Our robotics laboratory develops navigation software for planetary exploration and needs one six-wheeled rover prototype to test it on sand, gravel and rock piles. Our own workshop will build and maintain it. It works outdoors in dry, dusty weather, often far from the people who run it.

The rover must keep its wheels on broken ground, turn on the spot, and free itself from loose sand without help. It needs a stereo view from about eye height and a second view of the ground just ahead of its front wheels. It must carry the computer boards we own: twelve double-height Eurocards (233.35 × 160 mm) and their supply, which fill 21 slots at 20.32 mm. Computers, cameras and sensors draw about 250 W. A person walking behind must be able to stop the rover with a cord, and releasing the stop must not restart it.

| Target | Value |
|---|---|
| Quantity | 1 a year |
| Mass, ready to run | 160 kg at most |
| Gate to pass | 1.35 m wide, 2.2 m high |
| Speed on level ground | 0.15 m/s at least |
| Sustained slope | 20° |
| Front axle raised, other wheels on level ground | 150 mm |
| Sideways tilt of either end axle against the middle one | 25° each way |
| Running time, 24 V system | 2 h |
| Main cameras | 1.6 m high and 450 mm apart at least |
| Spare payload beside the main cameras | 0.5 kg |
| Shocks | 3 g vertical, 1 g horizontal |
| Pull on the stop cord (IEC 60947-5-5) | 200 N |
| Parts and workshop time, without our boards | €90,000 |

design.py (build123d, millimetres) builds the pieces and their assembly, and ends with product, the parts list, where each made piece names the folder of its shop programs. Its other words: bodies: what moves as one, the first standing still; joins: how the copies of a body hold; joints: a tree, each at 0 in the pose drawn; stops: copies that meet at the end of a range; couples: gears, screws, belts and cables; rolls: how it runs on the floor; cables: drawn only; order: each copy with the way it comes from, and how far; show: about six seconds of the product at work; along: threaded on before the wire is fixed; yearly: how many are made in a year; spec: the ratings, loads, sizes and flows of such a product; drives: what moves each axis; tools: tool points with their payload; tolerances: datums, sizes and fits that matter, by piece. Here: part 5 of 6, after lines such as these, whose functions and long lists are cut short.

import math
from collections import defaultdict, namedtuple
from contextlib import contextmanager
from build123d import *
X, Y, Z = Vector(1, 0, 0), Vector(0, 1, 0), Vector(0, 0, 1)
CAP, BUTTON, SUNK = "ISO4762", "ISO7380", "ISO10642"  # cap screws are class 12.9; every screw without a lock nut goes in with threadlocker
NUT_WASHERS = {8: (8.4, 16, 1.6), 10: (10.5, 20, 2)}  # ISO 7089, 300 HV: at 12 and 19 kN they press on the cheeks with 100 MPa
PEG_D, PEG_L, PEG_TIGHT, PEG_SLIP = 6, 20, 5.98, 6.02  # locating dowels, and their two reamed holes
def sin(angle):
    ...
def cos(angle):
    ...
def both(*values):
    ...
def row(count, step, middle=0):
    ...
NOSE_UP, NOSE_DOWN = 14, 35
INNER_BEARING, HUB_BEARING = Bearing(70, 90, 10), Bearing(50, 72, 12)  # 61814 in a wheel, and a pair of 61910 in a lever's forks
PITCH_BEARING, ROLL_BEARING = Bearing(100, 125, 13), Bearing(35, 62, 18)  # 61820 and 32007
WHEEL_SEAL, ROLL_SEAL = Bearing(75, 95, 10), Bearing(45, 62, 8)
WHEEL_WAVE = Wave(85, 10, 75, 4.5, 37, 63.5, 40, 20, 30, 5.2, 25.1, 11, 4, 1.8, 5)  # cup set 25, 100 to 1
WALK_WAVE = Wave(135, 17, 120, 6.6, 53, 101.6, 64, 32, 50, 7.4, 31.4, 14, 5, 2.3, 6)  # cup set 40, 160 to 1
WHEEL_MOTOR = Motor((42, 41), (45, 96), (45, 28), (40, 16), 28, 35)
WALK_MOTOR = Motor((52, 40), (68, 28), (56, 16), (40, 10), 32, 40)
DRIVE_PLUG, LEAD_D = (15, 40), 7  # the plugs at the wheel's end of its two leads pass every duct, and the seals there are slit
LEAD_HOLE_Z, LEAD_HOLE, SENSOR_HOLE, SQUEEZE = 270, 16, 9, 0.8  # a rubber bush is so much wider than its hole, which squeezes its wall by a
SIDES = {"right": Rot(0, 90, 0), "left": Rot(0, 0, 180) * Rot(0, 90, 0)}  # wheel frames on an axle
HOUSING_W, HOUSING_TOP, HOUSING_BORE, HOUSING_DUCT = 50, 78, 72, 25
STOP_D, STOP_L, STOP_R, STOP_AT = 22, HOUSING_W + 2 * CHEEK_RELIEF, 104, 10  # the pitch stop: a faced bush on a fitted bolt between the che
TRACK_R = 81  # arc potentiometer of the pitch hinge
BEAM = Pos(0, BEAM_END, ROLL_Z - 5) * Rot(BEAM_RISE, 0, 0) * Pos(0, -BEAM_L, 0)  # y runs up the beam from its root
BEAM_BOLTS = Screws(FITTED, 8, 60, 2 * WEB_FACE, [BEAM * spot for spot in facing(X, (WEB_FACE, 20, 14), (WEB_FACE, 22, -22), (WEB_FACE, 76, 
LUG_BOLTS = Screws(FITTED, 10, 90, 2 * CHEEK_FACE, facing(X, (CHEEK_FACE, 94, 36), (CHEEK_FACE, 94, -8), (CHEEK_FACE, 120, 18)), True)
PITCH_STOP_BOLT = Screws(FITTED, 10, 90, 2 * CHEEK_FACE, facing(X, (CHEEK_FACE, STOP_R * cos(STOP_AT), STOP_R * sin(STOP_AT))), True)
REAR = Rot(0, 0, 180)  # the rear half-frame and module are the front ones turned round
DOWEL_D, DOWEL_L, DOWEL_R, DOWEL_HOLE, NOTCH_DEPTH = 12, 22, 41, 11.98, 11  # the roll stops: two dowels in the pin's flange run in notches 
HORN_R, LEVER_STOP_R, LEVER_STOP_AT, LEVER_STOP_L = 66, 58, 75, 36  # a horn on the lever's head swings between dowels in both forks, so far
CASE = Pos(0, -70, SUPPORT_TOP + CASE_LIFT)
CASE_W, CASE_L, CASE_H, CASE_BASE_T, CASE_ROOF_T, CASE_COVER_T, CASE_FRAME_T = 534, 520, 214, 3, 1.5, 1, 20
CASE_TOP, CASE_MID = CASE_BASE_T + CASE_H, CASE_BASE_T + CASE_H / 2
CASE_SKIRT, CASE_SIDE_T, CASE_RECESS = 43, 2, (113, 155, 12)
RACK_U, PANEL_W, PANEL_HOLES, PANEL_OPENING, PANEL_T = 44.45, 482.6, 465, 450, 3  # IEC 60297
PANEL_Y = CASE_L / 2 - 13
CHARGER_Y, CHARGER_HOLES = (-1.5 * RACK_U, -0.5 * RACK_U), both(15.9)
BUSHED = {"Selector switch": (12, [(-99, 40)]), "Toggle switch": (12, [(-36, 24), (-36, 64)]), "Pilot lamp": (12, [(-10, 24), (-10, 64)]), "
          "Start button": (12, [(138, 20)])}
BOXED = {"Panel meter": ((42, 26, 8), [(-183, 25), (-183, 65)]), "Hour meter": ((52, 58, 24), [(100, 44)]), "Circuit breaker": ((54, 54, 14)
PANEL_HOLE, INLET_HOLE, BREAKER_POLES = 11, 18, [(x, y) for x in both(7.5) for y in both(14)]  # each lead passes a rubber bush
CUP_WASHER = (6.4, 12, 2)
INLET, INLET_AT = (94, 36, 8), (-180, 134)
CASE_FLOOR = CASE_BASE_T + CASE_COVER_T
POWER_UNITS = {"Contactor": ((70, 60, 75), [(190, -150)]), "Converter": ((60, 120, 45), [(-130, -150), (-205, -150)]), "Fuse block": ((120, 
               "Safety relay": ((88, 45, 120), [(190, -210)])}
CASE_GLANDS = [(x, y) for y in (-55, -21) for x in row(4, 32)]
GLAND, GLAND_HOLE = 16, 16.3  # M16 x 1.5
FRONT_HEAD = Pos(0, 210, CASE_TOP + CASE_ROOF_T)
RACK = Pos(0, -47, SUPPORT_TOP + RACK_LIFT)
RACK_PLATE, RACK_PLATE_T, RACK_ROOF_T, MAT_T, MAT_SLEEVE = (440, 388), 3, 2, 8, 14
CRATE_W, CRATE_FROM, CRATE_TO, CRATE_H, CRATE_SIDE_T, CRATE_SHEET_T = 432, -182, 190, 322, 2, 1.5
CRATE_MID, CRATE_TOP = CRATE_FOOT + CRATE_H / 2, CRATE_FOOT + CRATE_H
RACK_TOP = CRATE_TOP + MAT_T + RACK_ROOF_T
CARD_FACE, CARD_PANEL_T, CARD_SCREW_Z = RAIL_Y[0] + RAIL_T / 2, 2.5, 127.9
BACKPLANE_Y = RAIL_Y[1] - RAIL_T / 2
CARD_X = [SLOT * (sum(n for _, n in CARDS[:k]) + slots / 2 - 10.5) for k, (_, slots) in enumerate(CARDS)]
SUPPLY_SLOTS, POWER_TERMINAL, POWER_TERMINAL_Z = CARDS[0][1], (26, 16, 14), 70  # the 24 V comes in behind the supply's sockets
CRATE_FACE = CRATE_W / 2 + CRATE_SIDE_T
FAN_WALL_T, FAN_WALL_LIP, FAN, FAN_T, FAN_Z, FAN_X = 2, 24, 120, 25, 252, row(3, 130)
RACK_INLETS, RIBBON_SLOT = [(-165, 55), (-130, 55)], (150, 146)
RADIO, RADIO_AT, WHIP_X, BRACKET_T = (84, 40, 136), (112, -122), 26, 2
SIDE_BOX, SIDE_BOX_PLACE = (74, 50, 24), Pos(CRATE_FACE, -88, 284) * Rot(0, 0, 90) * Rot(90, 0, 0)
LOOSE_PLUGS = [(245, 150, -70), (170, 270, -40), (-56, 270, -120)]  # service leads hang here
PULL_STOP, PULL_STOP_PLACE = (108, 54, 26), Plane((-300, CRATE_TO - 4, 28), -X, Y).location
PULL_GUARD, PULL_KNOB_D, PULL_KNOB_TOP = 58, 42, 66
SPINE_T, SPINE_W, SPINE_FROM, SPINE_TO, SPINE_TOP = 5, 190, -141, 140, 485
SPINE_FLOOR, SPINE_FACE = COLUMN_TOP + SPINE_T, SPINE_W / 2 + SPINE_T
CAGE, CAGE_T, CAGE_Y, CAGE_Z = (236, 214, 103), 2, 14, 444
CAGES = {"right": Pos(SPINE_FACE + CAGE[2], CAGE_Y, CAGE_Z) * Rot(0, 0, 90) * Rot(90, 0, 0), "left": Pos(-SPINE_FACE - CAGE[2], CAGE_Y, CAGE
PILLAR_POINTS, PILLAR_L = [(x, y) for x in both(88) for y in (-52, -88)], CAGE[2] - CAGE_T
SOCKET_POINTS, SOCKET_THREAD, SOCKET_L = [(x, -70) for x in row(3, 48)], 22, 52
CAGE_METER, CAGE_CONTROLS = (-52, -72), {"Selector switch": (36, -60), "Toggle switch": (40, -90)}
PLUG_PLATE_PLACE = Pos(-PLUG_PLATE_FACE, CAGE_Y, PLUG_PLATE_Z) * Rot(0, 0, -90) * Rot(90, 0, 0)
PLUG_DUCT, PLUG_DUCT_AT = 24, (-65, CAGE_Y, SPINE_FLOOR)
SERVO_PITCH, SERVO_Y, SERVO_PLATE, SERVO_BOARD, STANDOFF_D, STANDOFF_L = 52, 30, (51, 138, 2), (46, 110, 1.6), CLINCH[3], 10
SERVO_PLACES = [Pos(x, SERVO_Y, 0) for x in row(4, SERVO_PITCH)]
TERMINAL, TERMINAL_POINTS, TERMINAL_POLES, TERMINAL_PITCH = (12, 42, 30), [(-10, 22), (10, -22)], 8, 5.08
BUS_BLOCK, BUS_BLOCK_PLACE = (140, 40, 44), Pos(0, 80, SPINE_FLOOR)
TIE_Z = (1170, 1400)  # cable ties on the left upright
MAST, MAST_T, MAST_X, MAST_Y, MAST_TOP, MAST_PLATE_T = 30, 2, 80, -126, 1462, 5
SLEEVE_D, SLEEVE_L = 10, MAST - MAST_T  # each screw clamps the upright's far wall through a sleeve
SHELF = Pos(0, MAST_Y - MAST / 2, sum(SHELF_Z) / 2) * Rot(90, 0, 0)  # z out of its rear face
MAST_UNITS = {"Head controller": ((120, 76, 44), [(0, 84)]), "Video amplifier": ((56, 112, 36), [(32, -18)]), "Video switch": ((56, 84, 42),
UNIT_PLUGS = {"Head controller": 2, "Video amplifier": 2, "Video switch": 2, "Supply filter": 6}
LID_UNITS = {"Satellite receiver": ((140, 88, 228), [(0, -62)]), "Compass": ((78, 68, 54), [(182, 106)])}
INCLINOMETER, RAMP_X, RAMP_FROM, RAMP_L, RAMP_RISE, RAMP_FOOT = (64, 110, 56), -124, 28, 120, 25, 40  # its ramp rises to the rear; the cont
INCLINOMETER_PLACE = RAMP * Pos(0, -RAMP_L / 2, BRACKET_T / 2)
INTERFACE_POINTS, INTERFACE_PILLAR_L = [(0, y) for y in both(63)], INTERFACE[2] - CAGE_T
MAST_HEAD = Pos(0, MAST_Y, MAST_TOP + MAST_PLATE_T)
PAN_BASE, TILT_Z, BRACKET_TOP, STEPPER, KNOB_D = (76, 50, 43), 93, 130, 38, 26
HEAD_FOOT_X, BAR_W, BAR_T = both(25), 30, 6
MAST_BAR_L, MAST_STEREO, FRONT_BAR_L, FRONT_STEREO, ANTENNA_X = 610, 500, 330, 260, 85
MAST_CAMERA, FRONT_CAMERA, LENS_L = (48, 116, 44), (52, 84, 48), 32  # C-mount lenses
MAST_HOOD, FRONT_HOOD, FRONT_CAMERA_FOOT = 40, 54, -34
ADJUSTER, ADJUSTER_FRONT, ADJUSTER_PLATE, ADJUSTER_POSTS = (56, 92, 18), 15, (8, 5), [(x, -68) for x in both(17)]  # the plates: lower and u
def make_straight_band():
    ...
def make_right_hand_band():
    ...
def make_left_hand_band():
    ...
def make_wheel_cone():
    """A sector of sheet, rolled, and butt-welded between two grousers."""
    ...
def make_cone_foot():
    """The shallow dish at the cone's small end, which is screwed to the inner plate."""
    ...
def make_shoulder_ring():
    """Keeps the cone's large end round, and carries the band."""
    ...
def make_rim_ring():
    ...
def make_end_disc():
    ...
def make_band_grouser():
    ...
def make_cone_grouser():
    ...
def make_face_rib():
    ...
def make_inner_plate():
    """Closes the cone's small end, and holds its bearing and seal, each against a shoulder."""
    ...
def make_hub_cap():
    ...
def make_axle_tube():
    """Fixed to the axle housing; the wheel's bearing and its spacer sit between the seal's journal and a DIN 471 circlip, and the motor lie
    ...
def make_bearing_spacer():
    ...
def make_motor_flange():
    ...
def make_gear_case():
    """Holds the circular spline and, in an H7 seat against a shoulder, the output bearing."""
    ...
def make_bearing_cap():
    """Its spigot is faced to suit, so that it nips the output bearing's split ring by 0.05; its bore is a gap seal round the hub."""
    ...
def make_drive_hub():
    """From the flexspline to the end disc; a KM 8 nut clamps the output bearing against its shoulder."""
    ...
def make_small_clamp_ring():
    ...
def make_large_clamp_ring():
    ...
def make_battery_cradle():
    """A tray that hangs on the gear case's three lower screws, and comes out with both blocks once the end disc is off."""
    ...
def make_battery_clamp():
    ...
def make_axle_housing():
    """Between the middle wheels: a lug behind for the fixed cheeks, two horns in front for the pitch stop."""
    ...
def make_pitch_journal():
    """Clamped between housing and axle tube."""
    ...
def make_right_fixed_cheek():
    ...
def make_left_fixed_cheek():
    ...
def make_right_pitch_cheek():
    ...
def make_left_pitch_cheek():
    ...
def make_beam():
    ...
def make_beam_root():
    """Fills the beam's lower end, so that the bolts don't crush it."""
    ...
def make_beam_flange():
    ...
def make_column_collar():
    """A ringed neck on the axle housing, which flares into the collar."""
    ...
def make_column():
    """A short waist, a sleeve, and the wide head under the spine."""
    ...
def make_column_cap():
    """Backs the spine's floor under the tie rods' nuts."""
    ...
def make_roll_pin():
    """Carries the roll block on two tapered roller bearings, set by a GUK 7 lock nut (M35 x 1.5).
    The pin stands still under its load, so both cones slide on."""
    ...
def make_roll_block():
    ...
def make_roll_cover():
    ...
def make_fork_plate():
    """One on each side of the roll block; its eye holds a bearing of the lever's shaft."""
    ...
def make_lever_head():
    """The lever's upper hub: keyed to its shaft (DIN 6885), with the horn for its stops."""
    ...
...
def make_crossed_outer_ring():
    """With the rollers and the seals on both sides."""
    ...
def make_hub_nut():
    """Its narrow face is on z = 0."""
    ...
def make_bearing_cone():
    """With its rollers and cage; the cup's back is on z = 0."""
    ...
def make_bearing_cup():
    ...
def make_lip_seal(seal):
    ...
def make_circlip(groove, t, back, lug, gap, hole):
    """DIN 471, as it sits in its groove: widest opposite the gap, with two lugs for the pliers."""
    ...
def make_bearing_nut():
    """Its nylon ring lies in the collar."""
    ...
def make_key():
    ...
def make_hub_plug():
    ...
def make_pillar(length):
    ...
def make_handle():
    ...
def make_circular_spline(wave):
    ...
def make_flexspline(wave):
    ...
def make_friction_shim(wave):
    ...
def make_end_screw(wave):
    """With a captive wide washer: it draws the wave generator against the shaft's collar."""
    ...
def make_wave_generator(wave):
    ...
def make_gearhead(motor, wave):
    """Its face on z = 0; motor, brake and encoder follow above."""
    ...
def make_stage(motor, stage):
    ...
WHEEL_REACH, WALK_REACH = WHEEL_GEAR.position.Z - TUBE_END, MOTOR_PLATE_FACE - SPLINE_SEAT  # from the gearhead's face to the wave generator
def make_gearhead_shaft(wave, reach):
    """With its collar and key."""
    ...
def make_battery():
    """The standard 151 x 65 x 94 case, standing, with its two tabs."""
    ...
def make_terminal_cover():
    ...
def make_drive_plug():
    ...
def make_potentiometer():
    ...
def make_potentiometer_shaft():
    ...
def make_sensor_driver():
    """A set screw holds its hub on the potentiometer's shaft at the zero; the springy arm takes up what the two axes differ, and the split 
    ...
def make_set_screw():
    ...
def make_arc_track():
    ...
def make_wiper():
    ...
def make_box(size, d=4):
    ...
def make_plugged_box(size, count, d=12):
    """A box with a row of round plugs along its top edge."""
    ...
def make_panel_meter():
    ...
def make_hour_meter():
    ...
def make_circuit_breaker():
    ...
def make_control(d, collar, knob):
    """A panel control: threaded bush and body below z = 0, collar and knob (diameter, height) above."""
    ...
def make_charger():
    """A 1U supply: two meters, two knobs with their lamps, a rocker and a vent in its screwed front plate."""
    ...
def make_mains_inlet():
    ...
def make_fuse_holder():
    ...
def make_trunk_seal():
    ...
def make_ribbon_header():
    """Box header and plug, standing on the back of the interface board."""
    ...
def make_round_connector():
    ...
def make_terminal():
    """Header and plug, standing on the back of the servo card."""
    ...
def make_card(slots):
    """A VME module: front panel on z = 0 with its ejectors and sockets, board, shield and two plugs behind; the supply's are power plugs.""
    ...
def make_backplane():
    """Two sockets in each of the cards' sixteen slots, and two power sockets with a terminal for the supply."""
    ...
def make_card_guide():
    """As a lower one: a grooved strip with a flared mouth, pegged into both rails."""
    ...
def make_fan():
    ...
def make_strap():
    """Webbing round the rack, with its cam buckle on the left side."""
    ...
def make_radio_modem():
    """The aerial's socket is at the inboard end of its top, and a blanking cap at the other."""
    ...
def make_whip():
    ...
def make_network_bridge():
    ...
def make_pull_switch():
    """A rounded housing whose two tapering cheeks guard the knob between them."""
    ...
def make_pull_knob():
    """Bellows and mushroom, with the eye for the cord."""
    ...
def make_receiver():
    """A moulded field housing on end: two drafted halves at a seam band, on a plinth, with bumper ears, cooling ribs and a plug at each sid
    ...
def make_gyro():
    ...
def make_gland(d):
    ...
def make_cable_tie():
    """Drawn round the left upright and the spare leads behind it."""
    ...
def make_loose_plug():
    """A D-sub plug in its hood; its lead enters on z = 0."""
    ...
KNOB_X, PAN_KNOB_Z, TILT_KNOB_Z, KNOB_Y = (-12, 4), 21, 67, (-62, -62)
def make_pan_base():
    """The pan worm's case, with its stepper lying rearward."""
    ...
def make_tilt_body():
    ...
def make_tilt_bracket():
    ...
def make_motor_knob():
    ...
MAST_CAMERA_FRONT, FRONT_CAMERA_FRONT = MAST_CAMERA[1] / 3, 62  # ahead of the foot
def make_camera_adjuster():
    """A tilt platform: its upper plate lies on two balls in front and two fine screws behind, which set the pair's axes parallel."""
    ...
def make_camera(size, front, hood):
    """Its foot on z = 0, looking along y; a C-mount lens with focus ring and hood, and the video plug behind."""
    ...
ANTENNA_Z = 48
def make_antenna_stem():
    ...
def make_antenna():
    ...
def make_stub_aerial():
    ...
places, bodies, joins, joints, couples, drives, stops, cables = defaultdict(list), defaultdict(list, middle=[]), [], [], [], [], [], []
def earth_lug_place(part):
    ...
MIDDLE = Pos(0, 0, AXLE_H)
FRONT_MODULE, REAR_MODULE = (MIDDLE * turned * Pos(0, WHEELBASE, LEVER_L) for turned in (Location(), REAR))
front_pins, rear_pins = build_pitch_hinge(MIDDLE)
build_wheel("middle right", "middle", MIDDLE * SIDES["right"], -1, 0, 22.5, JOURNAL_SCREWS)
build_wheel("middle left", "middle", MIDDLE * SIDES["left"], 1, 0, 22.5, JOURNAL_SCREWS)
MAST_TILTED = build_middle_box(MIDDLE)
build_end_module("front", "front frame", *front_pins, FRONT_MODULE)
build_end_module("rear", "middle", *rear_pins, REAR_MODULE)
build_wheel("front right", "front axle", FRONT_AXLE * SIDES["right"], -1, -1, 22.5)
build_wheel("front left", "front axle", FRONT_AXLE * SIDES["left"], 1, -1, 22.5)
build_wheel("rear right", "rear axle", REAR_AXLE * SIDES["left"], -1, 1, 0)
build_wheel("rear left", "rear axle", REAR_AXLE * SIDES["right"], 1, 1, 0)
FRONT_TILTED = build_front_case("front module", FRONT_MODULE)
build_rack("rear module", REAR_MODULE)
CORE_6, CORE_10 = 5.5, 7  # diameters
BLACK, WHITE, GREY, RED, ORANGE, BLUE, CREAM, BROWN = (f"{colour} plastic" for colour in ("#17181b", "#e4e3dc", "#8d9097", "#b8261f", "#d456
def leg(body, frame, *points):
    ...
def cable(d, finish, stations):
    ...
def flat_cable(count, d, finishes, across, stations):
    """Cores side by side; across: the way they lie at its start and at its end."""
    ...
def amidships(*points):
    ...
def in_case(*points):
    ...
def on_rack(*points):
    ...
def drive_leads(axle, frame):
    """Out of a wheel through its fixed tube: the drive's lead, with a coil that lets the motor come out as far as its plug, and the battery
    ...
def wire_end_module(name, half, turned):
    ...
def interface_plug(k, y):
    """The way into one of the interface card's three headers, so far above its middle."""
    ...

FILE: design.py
def wire_middle():
    for way, side in ((1, "right"), (-1, "left")):
        cage = MIDDLE * CAGES[side]
        sockets = cage * Pos(0, SOCKET_POINTS[0][1], 0) if way > 0 else MIDDLE * PLUG_PLATE_PLACE
        drive, battery = drive_leads("middle", MIDDLE * SIDES[side])
        rise = lambda y, z: amidships((way * 36, y, z), (way * 4.5, y, 40), (way * 4.5, y, 90), (way * 4.5, y, SPINE_FLOOR + 4))
        behind = lambda x: [(x, 26, -CAGE[2]), (x, 0, -46)] if way > 0 else [(x, 96, -42), (x, 72, -33), (x, 58, -33), (x, 44, -33), (x, 24, -36), (x / 2, 2, -30)]
        socket = lambda x: leg("middle", sockets, *behind(x), (x / 2, 0, -16))
        cable(LEAD_D, BLACK, drive + rise(-4.5, 10) + amidships((way * 30, 0, 392)) + socket(6))
        cable(LEAD_D, BLACK, battery + rise(4.5, -4) + amidships((way * 4.5, 22, 358), (way * 4.5, 45, 360), (way * 4.5, 60, 360)))
        cable(11, RED, amidships((way * 30, 80, SPINE_FLOOR + BUS_BLOCK[2]), (way * 32, 74, 404), (way * 56, 44, 412)) + socket(-4))
        for k, slot in enumerate(SERVO_PLACES):
            def pole(terminal, index, *points):
                x, y = TERMINAL_POINTS[terminal][0] - 2.5, TERMINAL_POINTS[terminal][1] + row(TERMINAL_POLES, TERMINAL_PITCH)[index]
                return leg("middle", cage * slot * Pos(x, y, SERVO_PLATE[2] - STANDOFF_L + TERMINAL[2]), (0, 0, -5), (0, 0, 10), *points)

            def plug(x, n, lane):
                """On the left the wires pass the cage's lower edge in one bundle."""
                bundle = leg("middle", cage * Pos(-20 + 2.4 * lane, 0, 14 + 2.4 * k), (0, -62, 12), (0, -110, 0)) if way < 0 else []
                return bundle + leg("middle", sockets * Pos(x + 2.5 * n - 2.5, 0, 0), (0, 24, SOCKET_L + (24 if way > 0 else 40)), (0, 4, SOCKET_L + 16), (0, 3, SOCKET_L))

            for n, colour in enumerate((WHITE, GREY, RED)):  # drive bus, its return and the brake rail
                cable(2.2, colour, pole(0, n, (-2, -16, 30 - 4 * n), (-2, -62, 36 - 4 * n)) + plug(0, n, n))
            for n, colour in enumerate((WHITE, BLUE, ORANGE)):
                cable(2.2, colour, pole(1, 6 - 2 * n, (1, -14, 30 - 3 * n)) + plug(SOCKET_POINTS[(0, 1, 2, 2)[k]][0], n, n + 3))
            down = pole(0, 5, (-3, -16, 18), (-4, -50, 8)) + leg("middle", cage * slot, (-22 * way - 10, -70 if way > 0 else -58, 8 + 3 * k))
            corner = amidships((way * (214 + 3 * k), -100, 400 if way > 0 else 412), (way * 196, -128 - 3 * k, 396))
            across = amidships((90, -165 - 3 * k, 372), (-50, -176 - 3 * k, 372), (-108, -204, 390 + 3 * k)) if way > 0 else amidships((-184, -196, 392 + 3 * k))
            cable(3, GREY, down + corner + across + interface_plug(1 + way, -33 + 3 * k))
    inside = lambda *points: leg("middle", MIDDLE * CAGES["left"], *points)
    (select_x, select_y), (switch_x, switch_y) = CAGE_CONTROLS.values()
    to_bus = lambda x: inside((x, -48, -80), (x, -46, -112)) + amidships((-54, 60 - x, 398), (-52, 80, SPINE_FLOOR + BUS_BLOCK[2]))
    cable(3, GREY, inside((*CAGE_METER, 0), (*CAGE_METER, -14), (-10, -74, -44), (select_x - 3, select_y, -40), (select_x - 3, select_y, -26)))
    cable(5, GREY, inside((select_x + 2, select_y, -26), (select_x + 2, select_y, -44)) + to_bus(-8))
    cable(3, RED, inside((switch_x, switch_y, -26), (switch_x, switch_y, -44)) + to_bus(-14))
    face = SPINE_FACE + CAGE[2] + SERVO_PLATE[2]
    stripes = [BROWN, CREAM, ORANGE, GREY, BROWN, WHITE]
    flat_cable(18, 3.6, stripes, (Z, Z), amidships((-face, -87, 470), (-face - 22, -92, 470), (-face - 28, -135, 456), (-204, -196, 440), (-170, -210, 432)) + interface_plug(0, 2))
    flat_cable(10, 3.6, stripes, (Z, Z), amidships((face, -87, 462), (face + 22, -92, 462), (face + 22, -130, 460), (120, -166, 440), (-30, -172, 424), (-102, -208, 430)) + interface_plug(2, 6))
    track = (-HOUSING_W / 2 - 1.2, TRACK_R * cos(STOP_AT + NOSE_UP + 3), TRACK_R * sin(STOP_AT + NOSE_UP + 3))
    cable(1.5, GREY, amidships(track, (track[0], 56, 64), (track[0], 50, 88), (-36, 46, 130), (-60, 0, 186), (-70, -72, 214), (-100, -160, 306), (-122, -200, 372)) + interface_plug(2, -18))


def over_pitch(x, lift=0):
    """From the front beam to the spine, in a bight that still has slack at the nose-down stop."""
    return leg("front frame", MIDDLE, (x, 150, 156 + lift)) + amidships((x, 88 + lift, 164 + lift), (x, 66 + lift, 222), (x, 104 + lift, 284 - lift), (x, 168 + lift, 306 - lift), (x, 170 + lift, 344 + lift))


def wire_case(front_batteries):
    back, panel = -PANEL_Y, PANEL_Y
    gland = lambda k: in_case(*[(CASE_GLANDS[k][0], back + y, CASE_MID + CASE_GLANDS[k][1]) for y in (22, 4, -26, -36)])
    control = lambda x, y, deep=0: in_case((-x, panel - deep - 30, CASE_MID + y), (-x, panel - deep, CASE_MID + y))
    beam = lambda x, d: leg("front frame", MIDDLE * BEAM, (x, 186, 74 + d / 2), (x, 135, 48 + d / 2), (x, 95, 46 + d / 2), (x, 60, 46 + d / 2))
    fuses = lambda x: in_case((x, -140, 44), (x, -134, 84), (x, -60, 128))
    from_fuses = lambda x, z=26: in_case((x, -165, z), (x, -190, z + 8))
    from_contactor = lambda z: in_case((155, -160, z), (110, -170, z + 2), (64, -196, z + 16))
    for k, (lead, colour) in enumerate(zip(front_batteries, (RED, BLACK))):
        cable(CORE_6, colour, from_fuses(-42 + 14 * k) + gland(k) + leg("front module", FRONT_MODULE, (-66 + 8 * k, -388, 126), (-74 + 6 * k, -372 - 6 * k, 62)) + lead[::-1])
    feeds = ((CORE_10, RED, from_fuses(14), -22, 0), (CORE_10, BLACK, from_fuses(40), -15, 0),  # battery bus
             (9, ORANGE, from_fuses(-14, 34), -17, 8), (9, GREY, from_fuses(0, 34), -7, 8),  # service bus; control lead with the brake rail and the 12 V
             (CORE_10, RED, from_contactor(62), -8, 0), (CORE_10, BLACK, from_contactor(46), -1, 0))  # drive bus
    for k, (d, colour, start, x, lift) in enumerate(feeds, 2):
        drop = leg("front module", FRONT_MODULE, ((CASE_GLANDS[k][0] + x) / 2, -410 - lift, 150 + CASE_GLANDS[k][1] + 40), (x, -416 - lift, 76 + lift))
        cable(d, colour, start + gland(k) + drop + beam(x, d + 2 * lift)[1:] + over_pitch(x, lift) + amidships((x, 135, 357 + lift), (x, 100, 357 + lift)))
    (breaker_x, breaker_y), = BOXED["Circuit breaker"][1]
    for dx, dy in BREAKER_POLES:  # in at the upper poles, out at the lower
        start = fuses(-36 + dx) if dy > 0 else in_case((190 + dx, -150, 79), (186 + dx, -140, 112), (120, -60 + dx, 128))
        cable(CORE_10, RED if dx > 0 else BLACK, start + in_case((-breaker_x - dx, 60, 150 + dy / 2)) + control(breaker_x + dx, breaker_y + dy, -PANEL_T))
        if dy < 0:  # on from the contactor's line terminals to the fuse block's switched ways
            cable(CORE_10, RED if dx > 0 else BLACK, start[:1] + in_case((180 + dx, -153, 108), (140, -156, 136 + dx), (70, -158, 138 + dx), (28 - dx, -158, 100), (20 - dx, -158, 44)))
    for x in (-130, -205):
        cable(4, RED, in_case((x, -110, 49), (x, -108, 74), (x / 2 - 20, -125, 92), (-44, -140, 70), (-44, -140, 44)))
    (_, _, high), ((relay_x, relay_y),) = POWER_UNITS["Safety relay"]
    relay = lambda x, *points: in_case((relay_x + x, relay_y, CASE_FLOOR + high), (relay_x + x, relay_y + 2, CASE_FLOOR + high + 14), *points)
    cable(5, WHITE, relay(24, (214, -184, 150), (214, -166, 120), (214, -164, 79)))  # the contactor's coil and mirror contact
    cable(7, WHITE, relay(-32, (130, -196, 160), (72, -152, 110), (52, -142, 70), (52, -140, 44)))  # the relay's supply, the brake rail and the control lead's cores
    buttons = {"Stop button": relay(-12, (164, -170, 166), (110, -50, 156)), "Start button": relay(4, (176, -170, 176), (60, -40, 166))}
    for piece, (_, points) in BUSHED.items():
        for x, y in points:
            cable(4, WHITE, buttons.get(piece, fuses(-x / 4)) + control(x, y, 26 - PANEL_T))
    for x, y in BOXED["Panel meter"][1] + BOXED["Hour meter"][1]:
        cable(3, WHITE, fuses(-x / 5) + control(x, y, -PANEL_T))
    inlet_x = CASE_RECESS[2] - CASE_W / 2
    for n, y in enumerate(CHARGER_Y):
        rear = lambda x: in_case((x, panel - 316, CASE_MID + y + 12), (x, panel - 280, CASE_MID + y + 10))
        cable(6, BLACK, in_case((inlet_x, INLET_AT[0] + 6 * n - 3, INLET_AT[1]), (inlet_x + 26, INLET_AT[0] + 6 * n - 3, INLET_AT[1]), (-190 + 30 * n, -120, 104)) + rear(-168 + 30 * n))
        cable(5, RED, rear(90 + 20 * n)[::-1] + in_case((90 + 20 * n, -72, 124), (99, 20, 140)) + control(-99 + 5 * n - 2.5, 40, 26 - PANEL_T))
    lug = lambda part: leg("front module", FRONT_MODULE * CASE * earth_lug_place(part), (-13, 0, 2), (-24, 0, 5))
    inlet = in_case(*[(inlet_x + x, INLET_AT[0], INLET_AT[1] - 4.6) for x in (0, 12, 20)])
    for part, run in (("base", in_case((-226, -214, 90), (-232, -226, 28))), ("side", in_case((-228, -130, 116), (-236, -90, 124))), ("back", in_case((-222, -206, 96), (-210, -232, 68))),
                      ("roof", in_case((-200, -150, 150), (-150, -20, 160), (-70, -60, 176), (-20, 30, 196)))):
        cable(2.5, "#8fae2a plastic", inlet + run + lug(part)[::-1])
    cable(7, BLACK, in_case((inlet_x - 34, *INLET_AT), (inlet_x - 54, INLET_AT[0] - 12, 128), (-300, -262, 96), (-240, -300, 60), (-150, -282, 40)))  # the mains lead, stowed behind the case
    return beam


def unit_plug(piece, k):
    """The way into a plug of one of the boxes on the mast."""
    (w, h, deep), (at,) = MAST_UNITS[piece]
    x, y = at[0] + row(UNIT_PLUGS[piece], (w - 10) / UNIT_PLUGS[piece])[k], at[1] + h / 2 - 12
    return leg("middle", MIDDLE * SHELF, (x, y, deep + 26), (x, y, deep + 7))


def wire_heads(beam):
    mast_plug, front_plug = MAST_CAMERA_FRONT - MAST_CAMERA[1] - 16, FRONT_CAMERA_FOOT + FRONT_CAMERA_FRONT - FRONT_CAMERA[1] - 16
    camera = lambda body, frame, x, y, z, *points: leg(body, frame * Pos(x, y, z), (0, 0, 0), (0, -14, 0), *points)
    roof, lens = CASE_TOP + CASE_ROOF_T + 3.5, BRACKET_TOP + BAR_T + ADJUSTER[2] + FRONT_CAMERA[2] / 2
    leads = [camera("front tilt", FRONT_TILTED, way * FRONT_STEREO / 2, front_plug, lens, (-way * 50, -44, -40)) + in_case((20 + way * 30, 60, roof + 90), (30 + way * 44, 50, roof + 42), (36 + way * 22, 96, roof + 12), (30, 96 + way * 8, roof + 30))
             for way in both(1)]
    leads.append(leg("front module", FRONT_MODULE * CASE * FRONT_HEAD, (22, -66, PAN_KNOB_Z), (22, -84, PAN_KNOB_Z)))
    ends = (unit_plug("Video switch", 0), unit_plug("Video switch", 0), unit_plug("Head controller", 0))
    for k, (lead, end) in enumerate(zip(leads, ends)):
        x = 29 + 6 * k
        over = in_case((x, 30, roof + 4), (x, -60, roof), (x, -258, roof + 2), (x, -284, roof - 16), (x + 20, -284, 110)) + leg("front module", FRONT_MODULE, (x + 36, -385, 140))
        through = over_pitch(8 + 5.5 * k) + amidships((x - 14, 110, 440), (-6 * k, -60, 500), (-40 - 6 * k, -150, 545), (-70 - 6 * k, -152, 640), (-72 - 6 * k, -150, 820), (-84 - 6 * k, -190, 960 + 30 * k))
        cable(5, BLACK, lead + over + beam(8 + 5.5 * k, 5) + through + end)
    top = lambda *points: leg("mast tilt", MAST_TILTED, *points)
    upright = lambda x, *heights: amidships(*[(x, MAST_Y - MAST / 2 - 10, z) for z in heights])
    left, right = (camera("mast tilt", MAST_TILTED, x, mast_plug, BRACKET_TOP - MAST_CAMERA[2] / 2) for x in both(MAST_STEREO / 2))
    cable(4, BLACK, left + top((-205, -116, 78), (-100, -56, 112), (-24, -36, 150), (-14, -62, 120)) + amidships((-48, -214, 1520), (-14, -190, 1430), (56, -156, 1330)) + upright(72, 1230) + amidships((74, -186, 1120)) + unit_plug("Video switch", 1))
    cable(4, BLACK, right + top((232, -128, 66), (160, -104, 68), (84, -58, 102), (10, -32, 148), (-22, -56, 116)) + amidships((-56, -210, 1520), (-20, -186, 1420), (60, -152, 1310)) + upright(77, 1220) + amidships((80, -190, 1110)) + unit_plug("Video switch", 1))
    dish = BRACKET_TOP + BAR_T + ANTENNA_Z + 18
    aerial = top((ANTENNA_X + 28, -44, dish - 2), (ANTENNA_X + 34, -66, dish - 12), (132, -104, 148), (162, -124, 82))
    cable(4, BLACK, aerial + amidships((151, -240, 1460), (125, -200, 1396), (100, -160, 1356)) + upright(90, 1290, 1200) + amidships((101, -146, 1100), (103, -146, 860), (104, -100, 770), (88, -70, 700), (70, -62, 690)))
    cable(5, BLACK, leg("middle", MIDDLE * MAST_HEAD, (22, -66, PAN_KNOB_Z), (28, -82, PAN_KNOB_Z)) + amidships((126, -238, 1468), (124, -204, 1420), (100, -160, 1376)) + upright(84, 1290, 1210) + amidships((62, -200, 1164)) + unit_plug("Head controller", 1))
    cable(5, BLACK, amidships((60, -166, 1118), (96, -182, 1120), (149, -230, 1096), (158, -235, 1056), (128, -200, 1018), (60, -162, 1012)))
    for k, (up, down) in enumerate((((-100, -122), (-72, -146)), ((-100, -130), (-80, -146)), ((-100, -138), (-88, -146)), ((-100, -146), (-72, -154)), ((-92, -154), (-81, -154)))):  # spare length, folded and tied
        run = lambda at: [(*at, z) for z in (TIE_Z[0] - 24, TIE_Z[0] + 20, TIE_Z[1] - 20, TIE_Z[1] + 12)]
        fold = ((up[0] + down[0]) / 2 - 15, (up[1] + down[1]) / 2 - 15, MAST_TOP - 12 - 3 * k)
        cable(7, BLACK, amidships((-60, -150 - 7 * k, 1120), (-100, -158 - 5 * k, 1096), (-124 + 3 * k, -138 - 6 * k, 1112), *run(up), fold, *run(down)[::-1], (-84, -160 - 4 * k, 1080), (-80, -156 - 5 * k, 1030), (-60, -150 - 7 * k, 1010)))
    for k, colour in enumerate((RED, BLACK, ORANGE)):
        x = 6 * k
        feed = amidships((34 + x, 60, 360), (34 + x, 20, 380), (34 + x, -110, 500), (44 + x, -176, 560), (108 + x, -168, 640), (118 + x, -170, 830), (84 + x, -190, 890))
        ends = (amidships((65, -214, 954), (-9, -222, 1041), (-76, -204, 1140), (-66, -170, 1166), (-50, -166, 1147)), amidships((66, -220, 945), (-12, -228, 1034), (-50, -226, 1110)) + unit_plug("Head controller", 0), unit_plug("Supply filter", 5))
        cable(6, colour, feed + ends[k])
    sensors = {GREY: amidships((-340, 216, 440), (-338, 212, 412), (-300, 130, 404), (-266, 66, 490), (-246, 36, 592), (-190, -73, 675), (-130, -84, 753), (-114, -130, 870), (-76, -204, 915)),
               BLACK: leg("middle", MIDDLE * INCLINOMETER_PLACE, *[(0, -INCLINOMETER[1] / 2 - y, 30) for y in (0, 20)]) + amidships((-120, -134, 712), (-124, -160, 800), (-90, -206, 900)),
               WHITE: amidships((182, 72, 600), (180, 40, 606), (130, -130, 640), (20, -180, 740), (-50, -214, 880)),
               RED: amidships((-70, -62, 712), (-92, -66, 712), (-110, -134, 714), (-60, -166, 716), (70, -160, 722), (92, -176, 790), (20, -216, 890))}
    for k, (colour, run) in enumerate(sensors.items()):
        cable(5, colour, run + unit_plug("Supply filter", k))


def wire_rack(rear_batteries):
    board = lambda x, z: on_rack((x, CARD_FACE + CARD_PANEL_T + 9, z), (x, CARD_FACE + 34, z))
    socket = lambda card, k: board(CARD_X[card], CRATE_MID + (62, 0, -56)[k])
    backplane = lambda x, z, proud=0: on_rack((x, BACKPLANE_Y - 40, z), (x, BACKPLANE_Y - 3 - proud, z))
    inlet = lambda k: on_rack(*[(RACK_INLETS[k][0], CRATE_FROM + y, RACK_INLETS[k][1]) for y in (-36, -24, 4, 20)]) + backplane(RACK_INLETS[k][0], POWER_TERMINAL_Z, POWER_TERMINAL[2] * (k == 0))
    loop = lambda x, high: amidships((x, 60, 352), (x, 10, 362), (x, -130, 385), (x - 34, -205, 450), (x - 34, -240, high), (x - 10, -290, high - 20), (x, -300, 430))
    beam = lambda x: leg("middle", MIDDLE * REAR * BEAM, (x, 190, 72), (x - 8, 222, 50))
    for k, (lead, colour) in enumerate(zip(rear_batteries, (RED, BLACK))):
        cable(CORE_6, colour, loop(-44 - 6 * k, 540) + beam(6 * k) + leg("rear module", REAR_MODULE, (-56, -312, 62 + 6 * k)) + lead[::-1])
    cable(9, RED, loop(-32, 515) + on_rack((-60, -320, 10), (-150, -262, 40)) + inlet(0))
    cable(9, BLACK, interface_plug(1, -14)[::-1] + amidships((-136, -232, 444), (-90, -268, 535), (-10, -296, 490)) + on_rack((-50, -300, 40), (-120, -256, 50)) + inlet(1))
    for x in FAN_X:
        cable(2.5, RED, on_rack((x + 56, CRATE_FROM + FAN_WALL_T + FAN_T, FAN_Z - 40), (x + 56, -130, FAN_Z - 44)) + backplane(x + 56, FAN_Z - 50))
    slot = on_rack((RIBBON_SLOT[0], CRATE_FROM - 20, RIBBON_SLOT[1]), (RIBBON_SLOT[0], CRATE_FROM + 20, RIBBON_SLOT[1])) + backplane(*RIBBON_SLOT)
    mast = amidships((-42, -185, 1090), (-46, -204, 1086), (-100, -212, 1050), (-112, -196, 990), (-104, -200, 905), (-92, -232, 770), (-84, -296, 620), (-104, -366, 535))
    flat_cable(11, 3, [GREY, "#a4a7ae plastic"], (X, X), mast + slot)
    serial = on_rack((RIBBON_SLOT[0] - 23, CRATE_FROM - 20, RIBBON_SLOT[1]), (RIBBON_SLOT[0] - 23, CRATE_FROM + 20, RIBBON_SLOT[1])) + backplane(RIBBON_SLOT[0] - 23, RIBBON_SLOT[1])
    cable(7, GREY, unit_plug("Supply filter", 4)[::-1] + amidships((16, -226, 900), (-40, -236, 770), (-30, -270, 620), (-10, -330, 500), (-70, -380, 500)) + serial)
    flat_cable(16, 3.6, [CREAM, BROWN, WHITE, GREY], (Z, -X), socket(9, 2) + on_rack((30, 252, 104), (-60, 256, 106), (-118, 250, 190), (-84, 232, 320), (-24, 180, 404), (0, 134, 384), (10, 100, RACK_TOP + 9)))
    flat_cable(10, 3.6, [BROWN, CREAM], (Z, Z), socket(11, 0) + on_rack((130, 244, 214), (84, 240, 186)) + socket(6, 1)[::-1])
    bight = on_rack((-30, -260, 230)) + amidships((50, -320, 500), (-40, -270, 480), (-126, -232, 478))  # slack for both roll stops
    cable(11, CREAM, on_rack((10, 100, RACK_TOP + 9), (24, 60, RACK_TOP + 8), (50, -30, RACK_TOP + 8), (20, -186, RACK_TOP + 11), (10, -228, 310)) + bight + interface_plug(1, 20))
    for k, (card, colour) in enumerate(((12, BLACK), (11, BLUE), (10, BLACK), (12, BLUE), (11, BLACK))):
        n = 7 * k
        sag = [(140, 244, 130), (70, 256 + n, 66 - n), (-80, 262 + n, 16 - n), (-225, 258 + n, 14 - n)] if k < 3 else [(150, 236, 40), (92, 226 + n, -47), (-45, 216 + n, -110 - n), (-189, 226 + n, -105 - n), (-262, 246 + n, -12)]
        side = on_rack((-296 - n / 2, 250 + n, 130), (-282, 215 + n, 280 + n), (-252, 120, 300 + n), (-246, -180, 290 + n)) + amidships((170, -330, 600 + n), (120, -200 - n, 680), (104, -176 - n, 860), (96, -206 - n, 1000))
        cable(8, colour, socket(card, 1 if k < 3 else 2) + on_rack(*sag) + side + unit_plug("Video amplifier", k % 2))
    cable(5, ORANGE, socket(5, 2) + on_rack((-50, 232, 60), (-10, 236, -50), (30, 230, -96), (60, 226, -20), (76, 230, 80)) + socket(8, 2)[::-1])
    cable(9, WHITE, socket(6, 0) + on_rack((-20, 240, 216), (-70, 238, 160), (-82, 228, 124)) + socket(2, 2)[::-1])
    left = lambda z: on_rack((246, 60, z), (258, 222, z - 6), (214, 258, z - 6))
    cable(6, WHITE, on_rack((RADIO_AT[0] + 42, RADIO_AT[1], 372), (186, RADIO_AT[1], 378), (236, -96, 350), (256, -40, 290)) + left(236) + socket(12, 0)[::-1])
    cable(6, WHITE, on_rack((200, 145, RACK_TOP + 13), (222, 144, RACK_TOP + 13), (262, 70, 318), (256, -20, 340), (196, -30, 410), (120, 10, 384), (40, 90, 362), (-60, 196, 352), (-92, 228, 290)) + socket(3, 0)[::-1])
    cable(4, BLACK, on_rack((CRATE_FACE + 12, -125, 284), (CRATE_FACE + 12, -150, 284), (210, -230, 300)) + amidships((-110, -330, 620), (-10, -300, 610), (40, -226, 800), (56, -214, 1000)) + unit_plug("Video amplifier", 0))
    cable(6, BLACK, on_rack((-300, 199, -3), (-298, 194, -24), (-266, 140, -16), (-236, 40, 36), (-236, -170, 40), (-170, -270, 10)) + amidships((56, -290, 350), (22, -140, 356), (22, 10, 362), (22, 60, 352)))
    tails = (socket(12, 0) + on_rack((222, 256, 200), (262, 200, 170), (246, 152, 90)), socket(12, 2) + on_rack((178, 252, 90)), socket(4, 1) + on_rack((-54, 262, 130)))
    for (x, y, z), tail, colour in zip(LOOSE_PLUGS, tails, (BLACK, WHITE, GREY)):
        cable(6, colour, tail + on_rack((x, y, z + 40), (x, y, z)))
    cord = (REAR_MODULE * RACK * PULL_STOP_PLACE * Pos(0, 0, PULL_KNOB_TOP + 7)).position
    cable(5, RED, leg("rear module", Pos(cord), (0, 0, 0), (0, -60, -40), (0, -420, -340), (0, -800, 2.5 - cord.Z)))  # the operator's stop line


front_batteries, rear_batteries = wire_end_module("front", "front frame", Location()), wire_end_module("rear", "middle", REAR)
wire_middle()
wire_heads(wire_case(front_batteries))
wire_rack(rear_batteries)


def copies(name, shape):
    return [place * shape for place in places[name]]


if __name__ == "__main__":
    assembly = Compound(children=[
        *copies("Axle housing", make_axle_housing()),  # Axle housing
        *copies("Arc track", make_arc_track()),  # Arc track
        *copies("Right pitch cheek", make_right_pitch_cheek()),  # Right pitch cheek
        *copies("Pitch bearing inner ring", make_inner_ring(PITCH_BEARING)),  # Pitch bearing inner ring
        *copies("Pitch bearing outer ring", make_outer_ring(PITCH_BEARING)),  # Pitch bearing outer ring
        *copies("Pitch journal", make_pitch_journal()),  # Pitch journal
        *copies("Stop bush", make_ring(PITCH_STOP_BOLT.d + 2, STOP_D, STOP_L)),  # Stop bush
        *copies("Left pitch cheek", make_left_pitch_cheek()),  # Left pitch cheek
        *copies("Track wiper", make_wiper()),  # Track wiper
        *copies("Beam", make_beam()),  # Beam
        *copies("Beam flange", make_beam_flange()),  # Beam flange
        *copies("Beam root", make_beam_root()),  # Beam root
        *copies("Roll pin", make_roll_pin()),  # Roll pin
        *copies("Stop dowel", make_dowel(DOWEL_D, DOWEL_L)),  # Stop dowel
        *copies("Lever stop", make_dowel(DOWEL_D, LEVER_STOP_L)),  # Lever stop
        *copies("Locating dowel", make_dowel(PEG_D, PEG_L)),  # Locating dowel
        *copies("Left fixed cheek", make_left_fixed_cheek()),  # Left fixed cheek
        *copies("Right fixed cheek", make_right_fixed_cheek()),  # Right fixed cheek
        *copies("Axle tube", make_axle_tube()),  # Axle tube
        *copies("Tube bush", make_bush(LEAD_HOLE, LEAD_D, 4)),  # Tube bush
        *copies("Bearing spacer", make_bearing_spacer()),  # Bearing spacer
        *copies("Tube circlip", make_circlip(67, 2.5, 6.6, 8.1, 7.7, 3)),  # Tube circlip
        *copies("Wheel cone", make_wheel_cone()),  # Wheel cone
        *copies("Cone foot", make_cone_foot()),  # Cone foot
        *copies("Shoulder ring", make_shoulder_ring()),  # Shoulder ring
        *copies("Inner plate", make_inner_plate()),  # Inner plate
        *copies("Straight band", make_straight_band()),  # Straight band
        *copies("Rim ring", make_rim_ring()),  # Rim ring
        *copies("Band grouser", make_band_grouser()),  # Band grouser
        *copies("Cone grouser", make_cone_grouser()),  # Cone grouser

        *copies("Wheel bearing inner ring", make_inner_ring(INNER_BEARING)),  # Wheel bearing inner ring
        *copies("Wheel bearing outer ring", make_outer_ring(INNER_BEARING)),  # Wheel bearing outer ring
        *copies("Wheel seal", make_lip_seal(WHEEL_SEAL)),  # Wheel seal
        *copies("Motor flange", make_motor_flange()),  # Motor flange
        *copies("Wheel gearhead", make_gearhead(WHEEL_MOTOR, WHEEL_WAVE)),  # Wheel gearhead
        *copies("Wheel gearhead shaft", make_gearhead_shaft(WHEEL_WAVE, WHEEL_REACH)),  # Wheel gearhead shaft
        *copies("Wheel motor", make_stage(WHEEL_MOTOR, 1)),  # Wheel motor
        *copies("Wheel brake", make_stage(WHEEL_MOTOR, 2)),  # Wheel brake
        *copies("Wheel encoder", make_stage(WHEEL_MOTOR, 3)),  # Wheel encoder
        *copies("Wheel plug", make_drive_plug()),  # Wheel plug
        *copies("Wheel wave generator", make_wave_generator(WHEEL_WAVE)),  # Wheel wave generator
        *copies("Wheel end screw", make_end_screw(WHEEL_WAVE)),  # Wheel end screw
        *copies("Gear case", make_gear_case()),  # Gear case
        *copies("Hub bearing inner ring", make_inner_ring(HUB_BEARING)),  # Hub bearing inner ring
        *copies("Hub bearing outer ring", make_outer_ring(HUB_BEARING)),  # Hub bearing outer ring
        *copies("Output bearing inner ring", make_crossed_inner_ring()),  # Output bearing inner ring
        *copies("Output bearing outer ring", make_crossed_outer_ring()),  # Output bearing outer ring
        *copies("Bearing cap", make_bearing_cap()),  # Bearing cap
        *copies("Hub nut", make_hub_nut()),  # Hub nut
        *copies("Drive hub", make_drive_hub()),  # Drive hub
        *copies("Shaft circlip", make_circlip(47, 2, 5.1, 6.9, 6.3, 2.5)),  # Shaft circlip
        *copies("Wheel friction shim", make_friction_shim(WHEEL_WAVE)),  # Wheel friction shim
        *copies("Wheel flexspline", make_flexspline(WHEEL_WAVE)),  # Wheel flexspline
        *copies("Small clamp ring", make_small_clamp_ring()),  # Small clamp ring
        *copies("Wheel circular spline", make_circular_spline(WHEEL_WAVE)),  # Wheel circular spline
        *copies("Battery cradle", make_battery_cradle()),  # Battery cradle
        *copies("Battery", make_battery()),  # Battery
        *copies("Terminal cover", make_terminal_cover()),  # Terminal cover
        *copies("Battery clamp", make_battery_clamp()),  # Battery clamp
        *copies("End disc", make_end_disc()),  # End disc
        *copies("Face rib", make_face_rib()),  # Face rib
        *copies("Hub cap", make_hub_cap()),  # Hub cap
        *copies("Hub plug", make_hub_plug()),  # Hub plug
        *copies("Column collar", make_column_collar()),  # Column collar
        *copies("Column", make_column()),  # Column
        *copies("Column cap", make_column_cap()),  # Column cap
        *copies("Spine", make_spine()),  # Spine
        *copies("Bus block", make_box(BUS_BLOCK)),  # Bus block
        *copies("Tie rod", make_tie_rod()),  # Tie rod
        *copies("Front post", make_front_post()),  # Front post
        *copies("Rear post", make_rear_post()),  # Rear post
        *copies("Mast upright", make_mast_upright()),  # Mast upright
        *copies("Top rung", make_top_rung()),  # Top rung
        *copies("Lower rung", make_lower_rung()),  # Lower rung
        *copies("Mast shelf", make_mast_shelf()),  # Mast shelf
        *copies("Mast sleeve", make_ring(6.4, SLEEVE_D, SLEEVE_L)),  # Mast sleeve
        *copies("Head controller", make_plugged_box(MAST_UNITS["Head controller"][0], UNIT_PLUGS["Head controller"])),  # Head controller
        *copies("Video amplifier", make_plugged_box(MAST_UNITS["Video amplifier"][0], UNIT_PLUGS["Video amplifier"])),  # Video amplifier
        *copies("Video switch", make_plugged_box(MAST_UNITS["Video switch"][0], UNIT_PLUGS["Video switch"])),  # Video switch
        *copies("Supply filter", make_plugged_box(MAST_UNITS["Supply filter"][0], UNIT_PLUGS["Supply filter"])),  # Supply filter
        *copies("Cage pillar", make_pillar(PILLAR_L)),  # Cage pillar
        *copies("Interface pillar", make_pillar(INTERFACE_PILLAR_L)),  # Interface pillar
        *copies("Right card cage", make_right_card_cage()),  # Right card cage
        *copies("Left card cage", make_left_card_cage()),  # Left card cage
        *copies("Plug plate", make_plug_plate()),  # Plug plate
        *copies("Cage bush", make_bush(SENSOR_HOLE, 3, CAGE_T)),  # Cage bush
        *copies("Spine bush", make_bush(PLUG_DUCT, 20, SPINE_T)),  # Spine bush
        *copies("Round connector", make_round_connector()),  # Round connector
        *copies("Servo plate", make_servo_plate()),  # Servo plate
        *copies("Board standoff", make_ring(3, STANDOFF_D, STANDOFF_L)),  # Board standoff
        *copies("Servo board", make_servo_board()),  # Servo board
        *copies("Lever servo board", make_lever_servo_board()),  # Lever servo board
        *copies("Terminal", make_terminal()),  # Terminal
        *copies("Interface housing", make_interface_housing()),  # Interface housing
        *copies("Interface card", make_interface_card()),  # Interface card
        *copies("Ribbon header", make_ribbon_header()),  # Ribbon header
        *copies("Outrigger", make_outrigger()),  # Outrigger
        *copies("Gyro", make_gyro()),  # Gyro
        *copies("Lid", make_lid()),  # Lid
        *copies("Satellite receiver", make_receiver()),  # Satellite receiver
        *copies("Compass", make_box(LID_UNITS["Compass"][0])),  # Compass
        *copies("Inclinometer", make_box(INCLINOMETER)),  # Inclinometer
        *copies("Inclinometer ramp", make_inclinometer_ramp()),  # Inclinometer ramp
        *copies("Stand leg", make_stand_leg()),  # Stand leg
        *copies("Stand beam", make_stand_beam()),  # Stand beam
        *copies("Mast brace", make_mast_brace()),  # Mast brace
        *copies("Mast plate", make_mast_plate()),  # Mast plate
        *copies("Pan base", make_pan_base()),  # Pan base
        *copies("Tilt body", make_tilt_body()),  # Tilt body
        *copies("Tilt bracket", make_tilt_bracket()),  # Tilt bracket
        *copies("Motor knob", make_motor_knob()),  # Motor knob
        *copies("Mast camera bar", make_mast_camera_bar()),  # Mast camera bar
        *copies("Mast camera", make_camera(MAST_CAMERA, MAST_CAMERA_FRONT, MAST_HOOD)),  # Mast camera
        *copies("Antenna stem", make_antenna_stem()),  # Antenna stem
        *copies("Satellite antenna", make_antenna()),  # Satellite antenna
        *copies("Cable tie", make_cable_tie()),  # Cable tie
        *copies("Roll block", make_roll_block()),  # Roll block
        *copies("Roll bearing inner ring", make_bearing_cone()),  # Roll bearing inner ring
        *copies("Roll bearing outer ring", make_bearing_cup()),  # Roll bearing outer ring
        *copies("Roll seal", make_lip_seal(ROLL_SEAL)),  # Roll seal
        *copies("Bearing nut", make_bearing_nut()),  # Bearing nut
        *copies("Roll cover", make_roll_cover()),  # Roll cover
        *copies("Sensor bush", make_bush(SENSOR_HOLE, 3, 4)),  # Sensor bush
        *copies("Potentiometer", make_potentiometer()),  # Potentiometer
        *copies("Potentiometer shaft", make_potentiometer_shaft()),  # Potentiometer shaft
        *copies("Sensor driver", make_sensor_driver()),  # Sensor driver
        *copies("Set screw", make_set_screw()),  # Set screw
        *copies("Fork plate", make_fork_plate()),  # Fork plate
        *copies("Lever shaft", make_lever_shaft()),  # Lever shaft
        *copies("Shim ring", make_ring(50.1, 62, 1)),  # Shim ring
        *copies("Lever key", make_key()),  # Lever key
        *copies("Lever foot", make_lever_foot()),  # Lever foot
        *copies("Lever arm", make_lever_arm()),  # Lever arm
        *copies("Lever head", make_lever_head()),  # Lever head
        *copies("Duct seal", make_duct_seal()),  # Duct seal
        *copies("Lead clamp", make_lead_clamp()),  # Lead clamp
        *copies("Drum cover", make_drum_cover()),  # Drum cover
        *copies("Drum housing", make_drum_housing()),  # Drum housing
        *copies("Lever friction shim", make_friction_shim(WALK_WAVE)),  # Lever friction shim
        *copies("Lever flexspline", make_flexspline(WALK_WAVE)),  # Lever flexspline
        *copies("Large clamp ring", make_large_clamp_ring()),  # Large clamp ring
        *copies("Lever circular spline", make_circular_spline(WALK_WAVE)),  # Lever circular spline
        *copies("Motor plate", make_motor_plate()),  # Motor plate
        *copies("Lever gearhead", make_gearhead(WALK_MOTOR, WALK_WAVE)),  # Lever gearhead
        *copies("Lever gearhead shaft", make_gearhead_shaft(WALK_WAVE, WALK_REACH)),  # Lever gearhead shaft
        *copies("Lever motor", make_stage(WALK_MOTOR, 1)),  # Lever motor
        *copies("Lever brake", make_stage(WALK_MOTOR, 2)),  # Lever brake
        *copies("Lever encoder", make_stage(WALK_MOTOR, 3)),  # Lever encoder
        *copies("Lever wave generator", make_wave_generator(WALK_WAVE)),  # Lever wave generator
        *copies("Lever end screw", make_end_screw(WALK_WAVE)),  # Lever end screw
        *copies("Motor can", make_motor_can()),  # Motor can
        *copies("Lead grommet", make_lead_grommet()),  # Lead grommet
        *copies("Support plate", make_support_plate()),  # Support plate
        *copies("Right hand band", make_right_hand_band()),  # Right hand band
        *copies("Left hand band", make_left_hand_band()),  # Left hand band
        *copies("Case spacer", make_case_spacer()),  # Case spacer
        *copies("Case base", make_case_base()),  # Case base
        *copies("Lower cover", make_lower_cover()),  # Lower cover
        *copies("Contactor", make_box(POWER_UNITS["Contactor"][0])),  # Contactor
        *copies("Safety relay", make_box(POWER_UNITS["Safety relay"][0])),  # Safety relay
        *copies("Converter", make_box(POWER_UNITS["Converter"][0])),  # Converter
        *copies("Fuse block", make_box(POWER_UNITS["Fuse block"][0])),  # Fuse block
        *copies("Right case side", make_right_case_side()),  # Right case side
        *copies("Left case side", make_left_case_side()),  # Left case side
        *copies("Case frame", make_case_frame()),  # Case frame
        *copies("Mains inlet", make_mains_inlet()),  # Mains inlet
        *copies("Inlet bush", make_bush(INLET_HOLE, 14, CASE_SIDE_T)),  # Inlet bush
        *copies("Panel bush", make_bush(PANEL_HOLE, CORE_10, PANEL_T)),  # Panel bush
        *copies("Cup washer", make_ring(*CUP_WASHER)),  # Cup washer
        *copies("Tie mount", make_tie_mount()),  # Tie mount
        *copies("Earth lug", make_earth_lug()),  # Earth lug
        *copies("Junction box", make_junction_box()),  # Junction box
        *copies("Fuse holder", make_fuse_holder()),  # Fuse holder
        *copies("Trunk seal", make_trunk_seal()),  # Trunk seal
        *copies("Charger", make_charger()),  # Charger
        *copies("Switch panel", make_switch_panel()),  # Switch panel
        *copies("Panel meter", make_panel_meter()),  # Panel meter
        *copies("Hour meter", make_hour_meter()),  # Hour meter
        *copies("Circuit breaker", make_circuit_breaker()),  # Circuit breaker
        *copies("Selector switch", make_control(12, 30, (24, 12))),  # Selector switch
        *copies("Toggle switch", make_control(12, 18, (6, 22))),  # Toggle switch
        *copies("Pilot lamp", make_control(12, 17, (13, 10))),  # Pilot lamp
        *copies("Stop button", make_control(16, 24, (20, 14))),  # Stop button
        *copies("Start button", make_control(12, 14, (11, 24))),  # Start button
        *copies("Back panel", make_back_panel()),  # Back panel
        *copies("Cable gland", make_gland(GLAND)),  # Cable gland
        *copies("Gland nut", make_panel_nut(GLAND)),  # Gland nut
        *copies("Upper cover", make_upper_cover()),  # Upper cover
        *copies("Case roof", make_case_roof()),  # Case roof
        *copies("Front camera bar", make_front_camera_bar()),  # Front camera bar
        *copies("Front camera", make_camera(FRONT_CAMERA, FRONT_CAMERA_FRONT, FRONT_HOOD)),  # Front camera
        *copies("Camera adjuster", make_camera_adjuster()),  # Camera adjuster
        *copies("Rack spacer", make_rack_spacer()),  # Rack spacer
        *copies("Rack base", make_rack_base()),  # Rack base
        *copies("Rack mat", make_rack_mat()),  # Rack mat
        *copies("Mat sleeve", make_ring(8.4, MAT_SLEEVE, MAT_T)),  # Mat sleeve
        *copies("Left crate side", make_left_crate_side()),  # Left crate side
        *copies("Card rail", make_card_rail()),  # Card rail
        *copies("Backplane rail", make_backplane_rail()),  # Backplane rail
        *copies("Vented rail", make_vented_rail()),  # Vented rail
        *copies("Right crate side", make_right_crate_side()),  # Right crate side
        *copies("Crate sheet", make_crate_sheet()),  # Crate sheet
        *copies("Backplane", make_backplane()),  # Backplane
        *copies("Card guide", make_card_guide()),  # Card guide
        *copies("Rack handle", make_handle()),  # Rack handle
        *copies("Video transmitter", make_box(SIDE_BOX)),  # Video transmitter
        *copies("Switch bracket", make_switch_bracket()),  # Switch bracket
        *copies("Pull switch", make_pull_switch()),  # Pull switch
        *copies("Pull knob", make_pull_knob()),  # Pull knob
        *copies("Fan wall", make_fan_wall()),  # Fan wall
        *copies("Inlet wall", make_inlet_wall()),  # Inlet wall
        *copies("Blank wall", make_blank_wall()),  # Blank wall
        *copies("Seam bar", make_seam_bar()),  # Seam bar
        *copies("Fan", make_fan()),  # Fan
        *copies("Rack supply", make_card(5)),  # Rack supply
        *copies("Interface board", make_card(1)),  # Interface board
        *copies("Processor board", make_card(2)),  # Processor board
        *copies("Rack roof", make_rack_roof()),  # Rack roof
        *copies("Radio bracket", make_radio_bracket()),  # Radio bracket
        *copies("Radio modem", make_radio_modem()),  # Radio modem
        *copies("Whip aerial", make_whip()),  # Whip aerial
        *copies("Network bridge", make_network_bridge()),  # Network bridge
        *copies("Stub aerial", make_stub_aerial()),  # Stub aerial
        *copies("Rack strap", make_strap()),  # Rack strap
        *copies("Loose plug", make_loose_plug()),  # Loose plug
        *copies("Button screw M3x6", make_screw(BUTTON, 3, 6)),  # Button screw M3x6
        *copies("Button screw M3x8", make_screw(BUTTON, 3, 8)),  # Button screw M3x8
        *copies("Button screw M4x6", make_screw(BUTTON, 4, 6)),  # Button screw M4x6
        *copies("Button screw M4x8", make_screw(BUTTON, 4, 8)),  # Button screw M4x8
        *copies("Button screw M4x10", make_screw(BUTTON, 4, 10)),  # Button screw M4x10
        *copies("Button screw M4x12", make_screw(BUTTON, 4, 12)),  # Button screw M4x12
        *copies("Button screw M4x16", make_screw(BUTTON, 4, 16)),  # Button screw M4x16
        *copies("Button screw M5x10", make_screw(BUTTON, 5, 10)),  # Button screw M5x10
        *copies("Button screw M5x12", make_screw(BUTTON, 5, 12)),  # Button screw M5x12
        *copies("Button screw M5x16", make_screw(BUTTON, 5, 16)),  # Button screw M5x16
        *copies("Button screw M6x10", make_screw(BUTTON, 6, 10)),  # Button screw M6x10
        *copies("Button screw M6x12", make_screw(BUTTON, 6, 12)),  # Button screw M6x12
        *copies("Button screw M6x16", make_screw(BUTTON, 6, 16)),  # Button screw M6x16
        *copies("Button screw M6x40", make_screw(BUTTON, 6, 40)),  # Button screw M6x40
        *copies("Button screw M6x45", make_screw(BUTTON, 6, 45)),  # Button screw M6x45
        *copies("Cap screw M2.5x10", make_screw(CAP, 2.5, 10)),  # Cap screw M2.5x10
        *copies("Cap screw M3x6", make_screw(CAP, 3, 6)),  # Cap screw M3x6
        *copies("Cap screw M3x10", make_screw(CAP, 3, 10)),  # Cap screw M3x10
        *copies("Cap screw M4x12", make_screw(CAP, 4, 12)),  # Cap screw M4x12
        *copies("Cap screw M4x16", make_screw(CAP, 4, 16)),  # Cap screw M4x16
        *copies("Cap screw M4x18", make_screw(CAP, 4, 18)),  # Cap screw M4x18
        *copies("Cap screw M4x20", make_screw(CAP, 4, 20)),  # Cap screw M4x20
        *copies("Cap screw M5x16", make_screw(CAP, 5, 16)),  # Cap screw M5x16
        *copies("Cap screw M5x22", make_screw(CAP, 5, 22)),  # Cap screw M5x22
        *copies("Cap screw M5x40", make_screw(CAP, 5, 40)),  # Cap screw M5x40
        *copies("Cap screw M5x80", make_screw(CAP, 5, 80)),  # Cap screw M5x80
        *copies("Cap screw M6x12", make_screw(CAP, 6, 12)),  # Cap screw M6x12
        *copies("Cap screw M6x16", make_screw(CAP, 6, 16)),  # Cap screw M6x16
        *copies("Cap screw M6x20", make_screw(CAP, 6, 20)),  # Cap screw M6x20
        *copies("Cap screw M6x35", make_screw(CAP, 6, 35)),  # Cap screw M6x35
        *copies("Cap screw M6x40", make_screw(CAP, 6, 40)),  # Cap screw M6x40
        *copies("Cap screw M6x45", make_screw(CAP, 6, 45)),  # Cap screw M6x45
        *copies("Cap screw M6x90", make_screw(CAP, 6, 90)),  # Cap screw M6x90
        *copies("Cap screw M8x20", make_screw(CAP, 8, 20)),  # Cap screw M8x20
        *copies("Cap screw M8x22", make_screw(CAP, 8, 22)),  # Cap screw M8x22
        *copies("Cap screw M8x30", make_screw(CAP, 8, 30)),  # Cap screw M8x30
        *copies("Cap screw M8x55", make_screw(CAP, 8, 55)),  # Cap screw M8x55
        *copies("Cap screw M8x80", make_screw(CAP, 8, 80)),  # Cap screw M8x80
        *copies("Fitted bolt M8", make_fitted_bolt(BEAM_BOLTS)),  # Fitted bolt M8
        *copies("Fitted bolt M10", make_fitted_bolt(LUG_BOLTS)),  # Fitted bolt M10
        *copies("Head shim 10", make_head_shim(BEAM_BOLTS)),  # Head shim 10
        *copies("Head shim 12", make_head_shim(LUG_BOLTS)),  # Head shim 12
        *copies("Washer M8", make_ring(*NUT_WASHERS[8])),  # Washer M8
        *copies("Washer M10", make_ring(*NUT_WASHERS[10])),  # Washer M10
        *copies("Clinch nut M3", make_clinch_nut(3)),  # Clinch nut M3
        *copies("Clinch nut M4", make_clinch_nut(4)),  # Clinch nut M4
        *copies("Countersunk screw M4x12", make_screw(SUNK, 4, 12)),  # Countersunk screw M4x12
        *copies("Countersunk screw M5x30", make_screw(SUNK, 5, 30)),  # Countersunk screw M5x30
        *copies("Lock nut M4", make_nut(4)),  # Lock nut M4
        *copies("Lock nut M5", make_nut(5)),  # Lock nut M5
        *copies("Lock nut M6", make_nut(6)),  # Lock nut M6
        *copies("Lock nut M8", make_nut(8)),  # Lock nut M8
        *copies("Lock nut M10", make_nut(10)),  # Lock nut M10
        *copies("Panel nut M12", make_panel_nut(12)),  # Panel nut M12
        *copies("Panel nut M16", make_panel_nut(16)),  # Panel nut M16
        *copies("Panel nut M22", make_panel_nut(22)),  # Panel nut M22
        *copies("Rivet 3x2", make_rivet(2)),  # Rivet 3x2
        *copies("Rivet 3x2.9", make_rivet(2.9)),  # Rivet 3x2.9
        *copies("Rivet 3x3.5", make_rivet(3.5)),  # Rivet 3x3.5
        *copies("Rivet 3x3.7", make_rivet(3.7)),  # Rivet 3x3.7
        *copies("Rivet 3x3.8", make_rivet(3.8)),  # Rivet 3x3.8
        *copies("Rivet 3x4.2", make_rivet(4.2)),  # Rivet 3x4.2
    ])

# ================================================================ product

TITANIUM, ALLOY, SHEET, PROFILE, STEEL = "titanium grade 2", "aluminium 6061-T6", "aluminium 5052-H32", "aluminium 6063-T6", "alloy steel 42CrMo4"
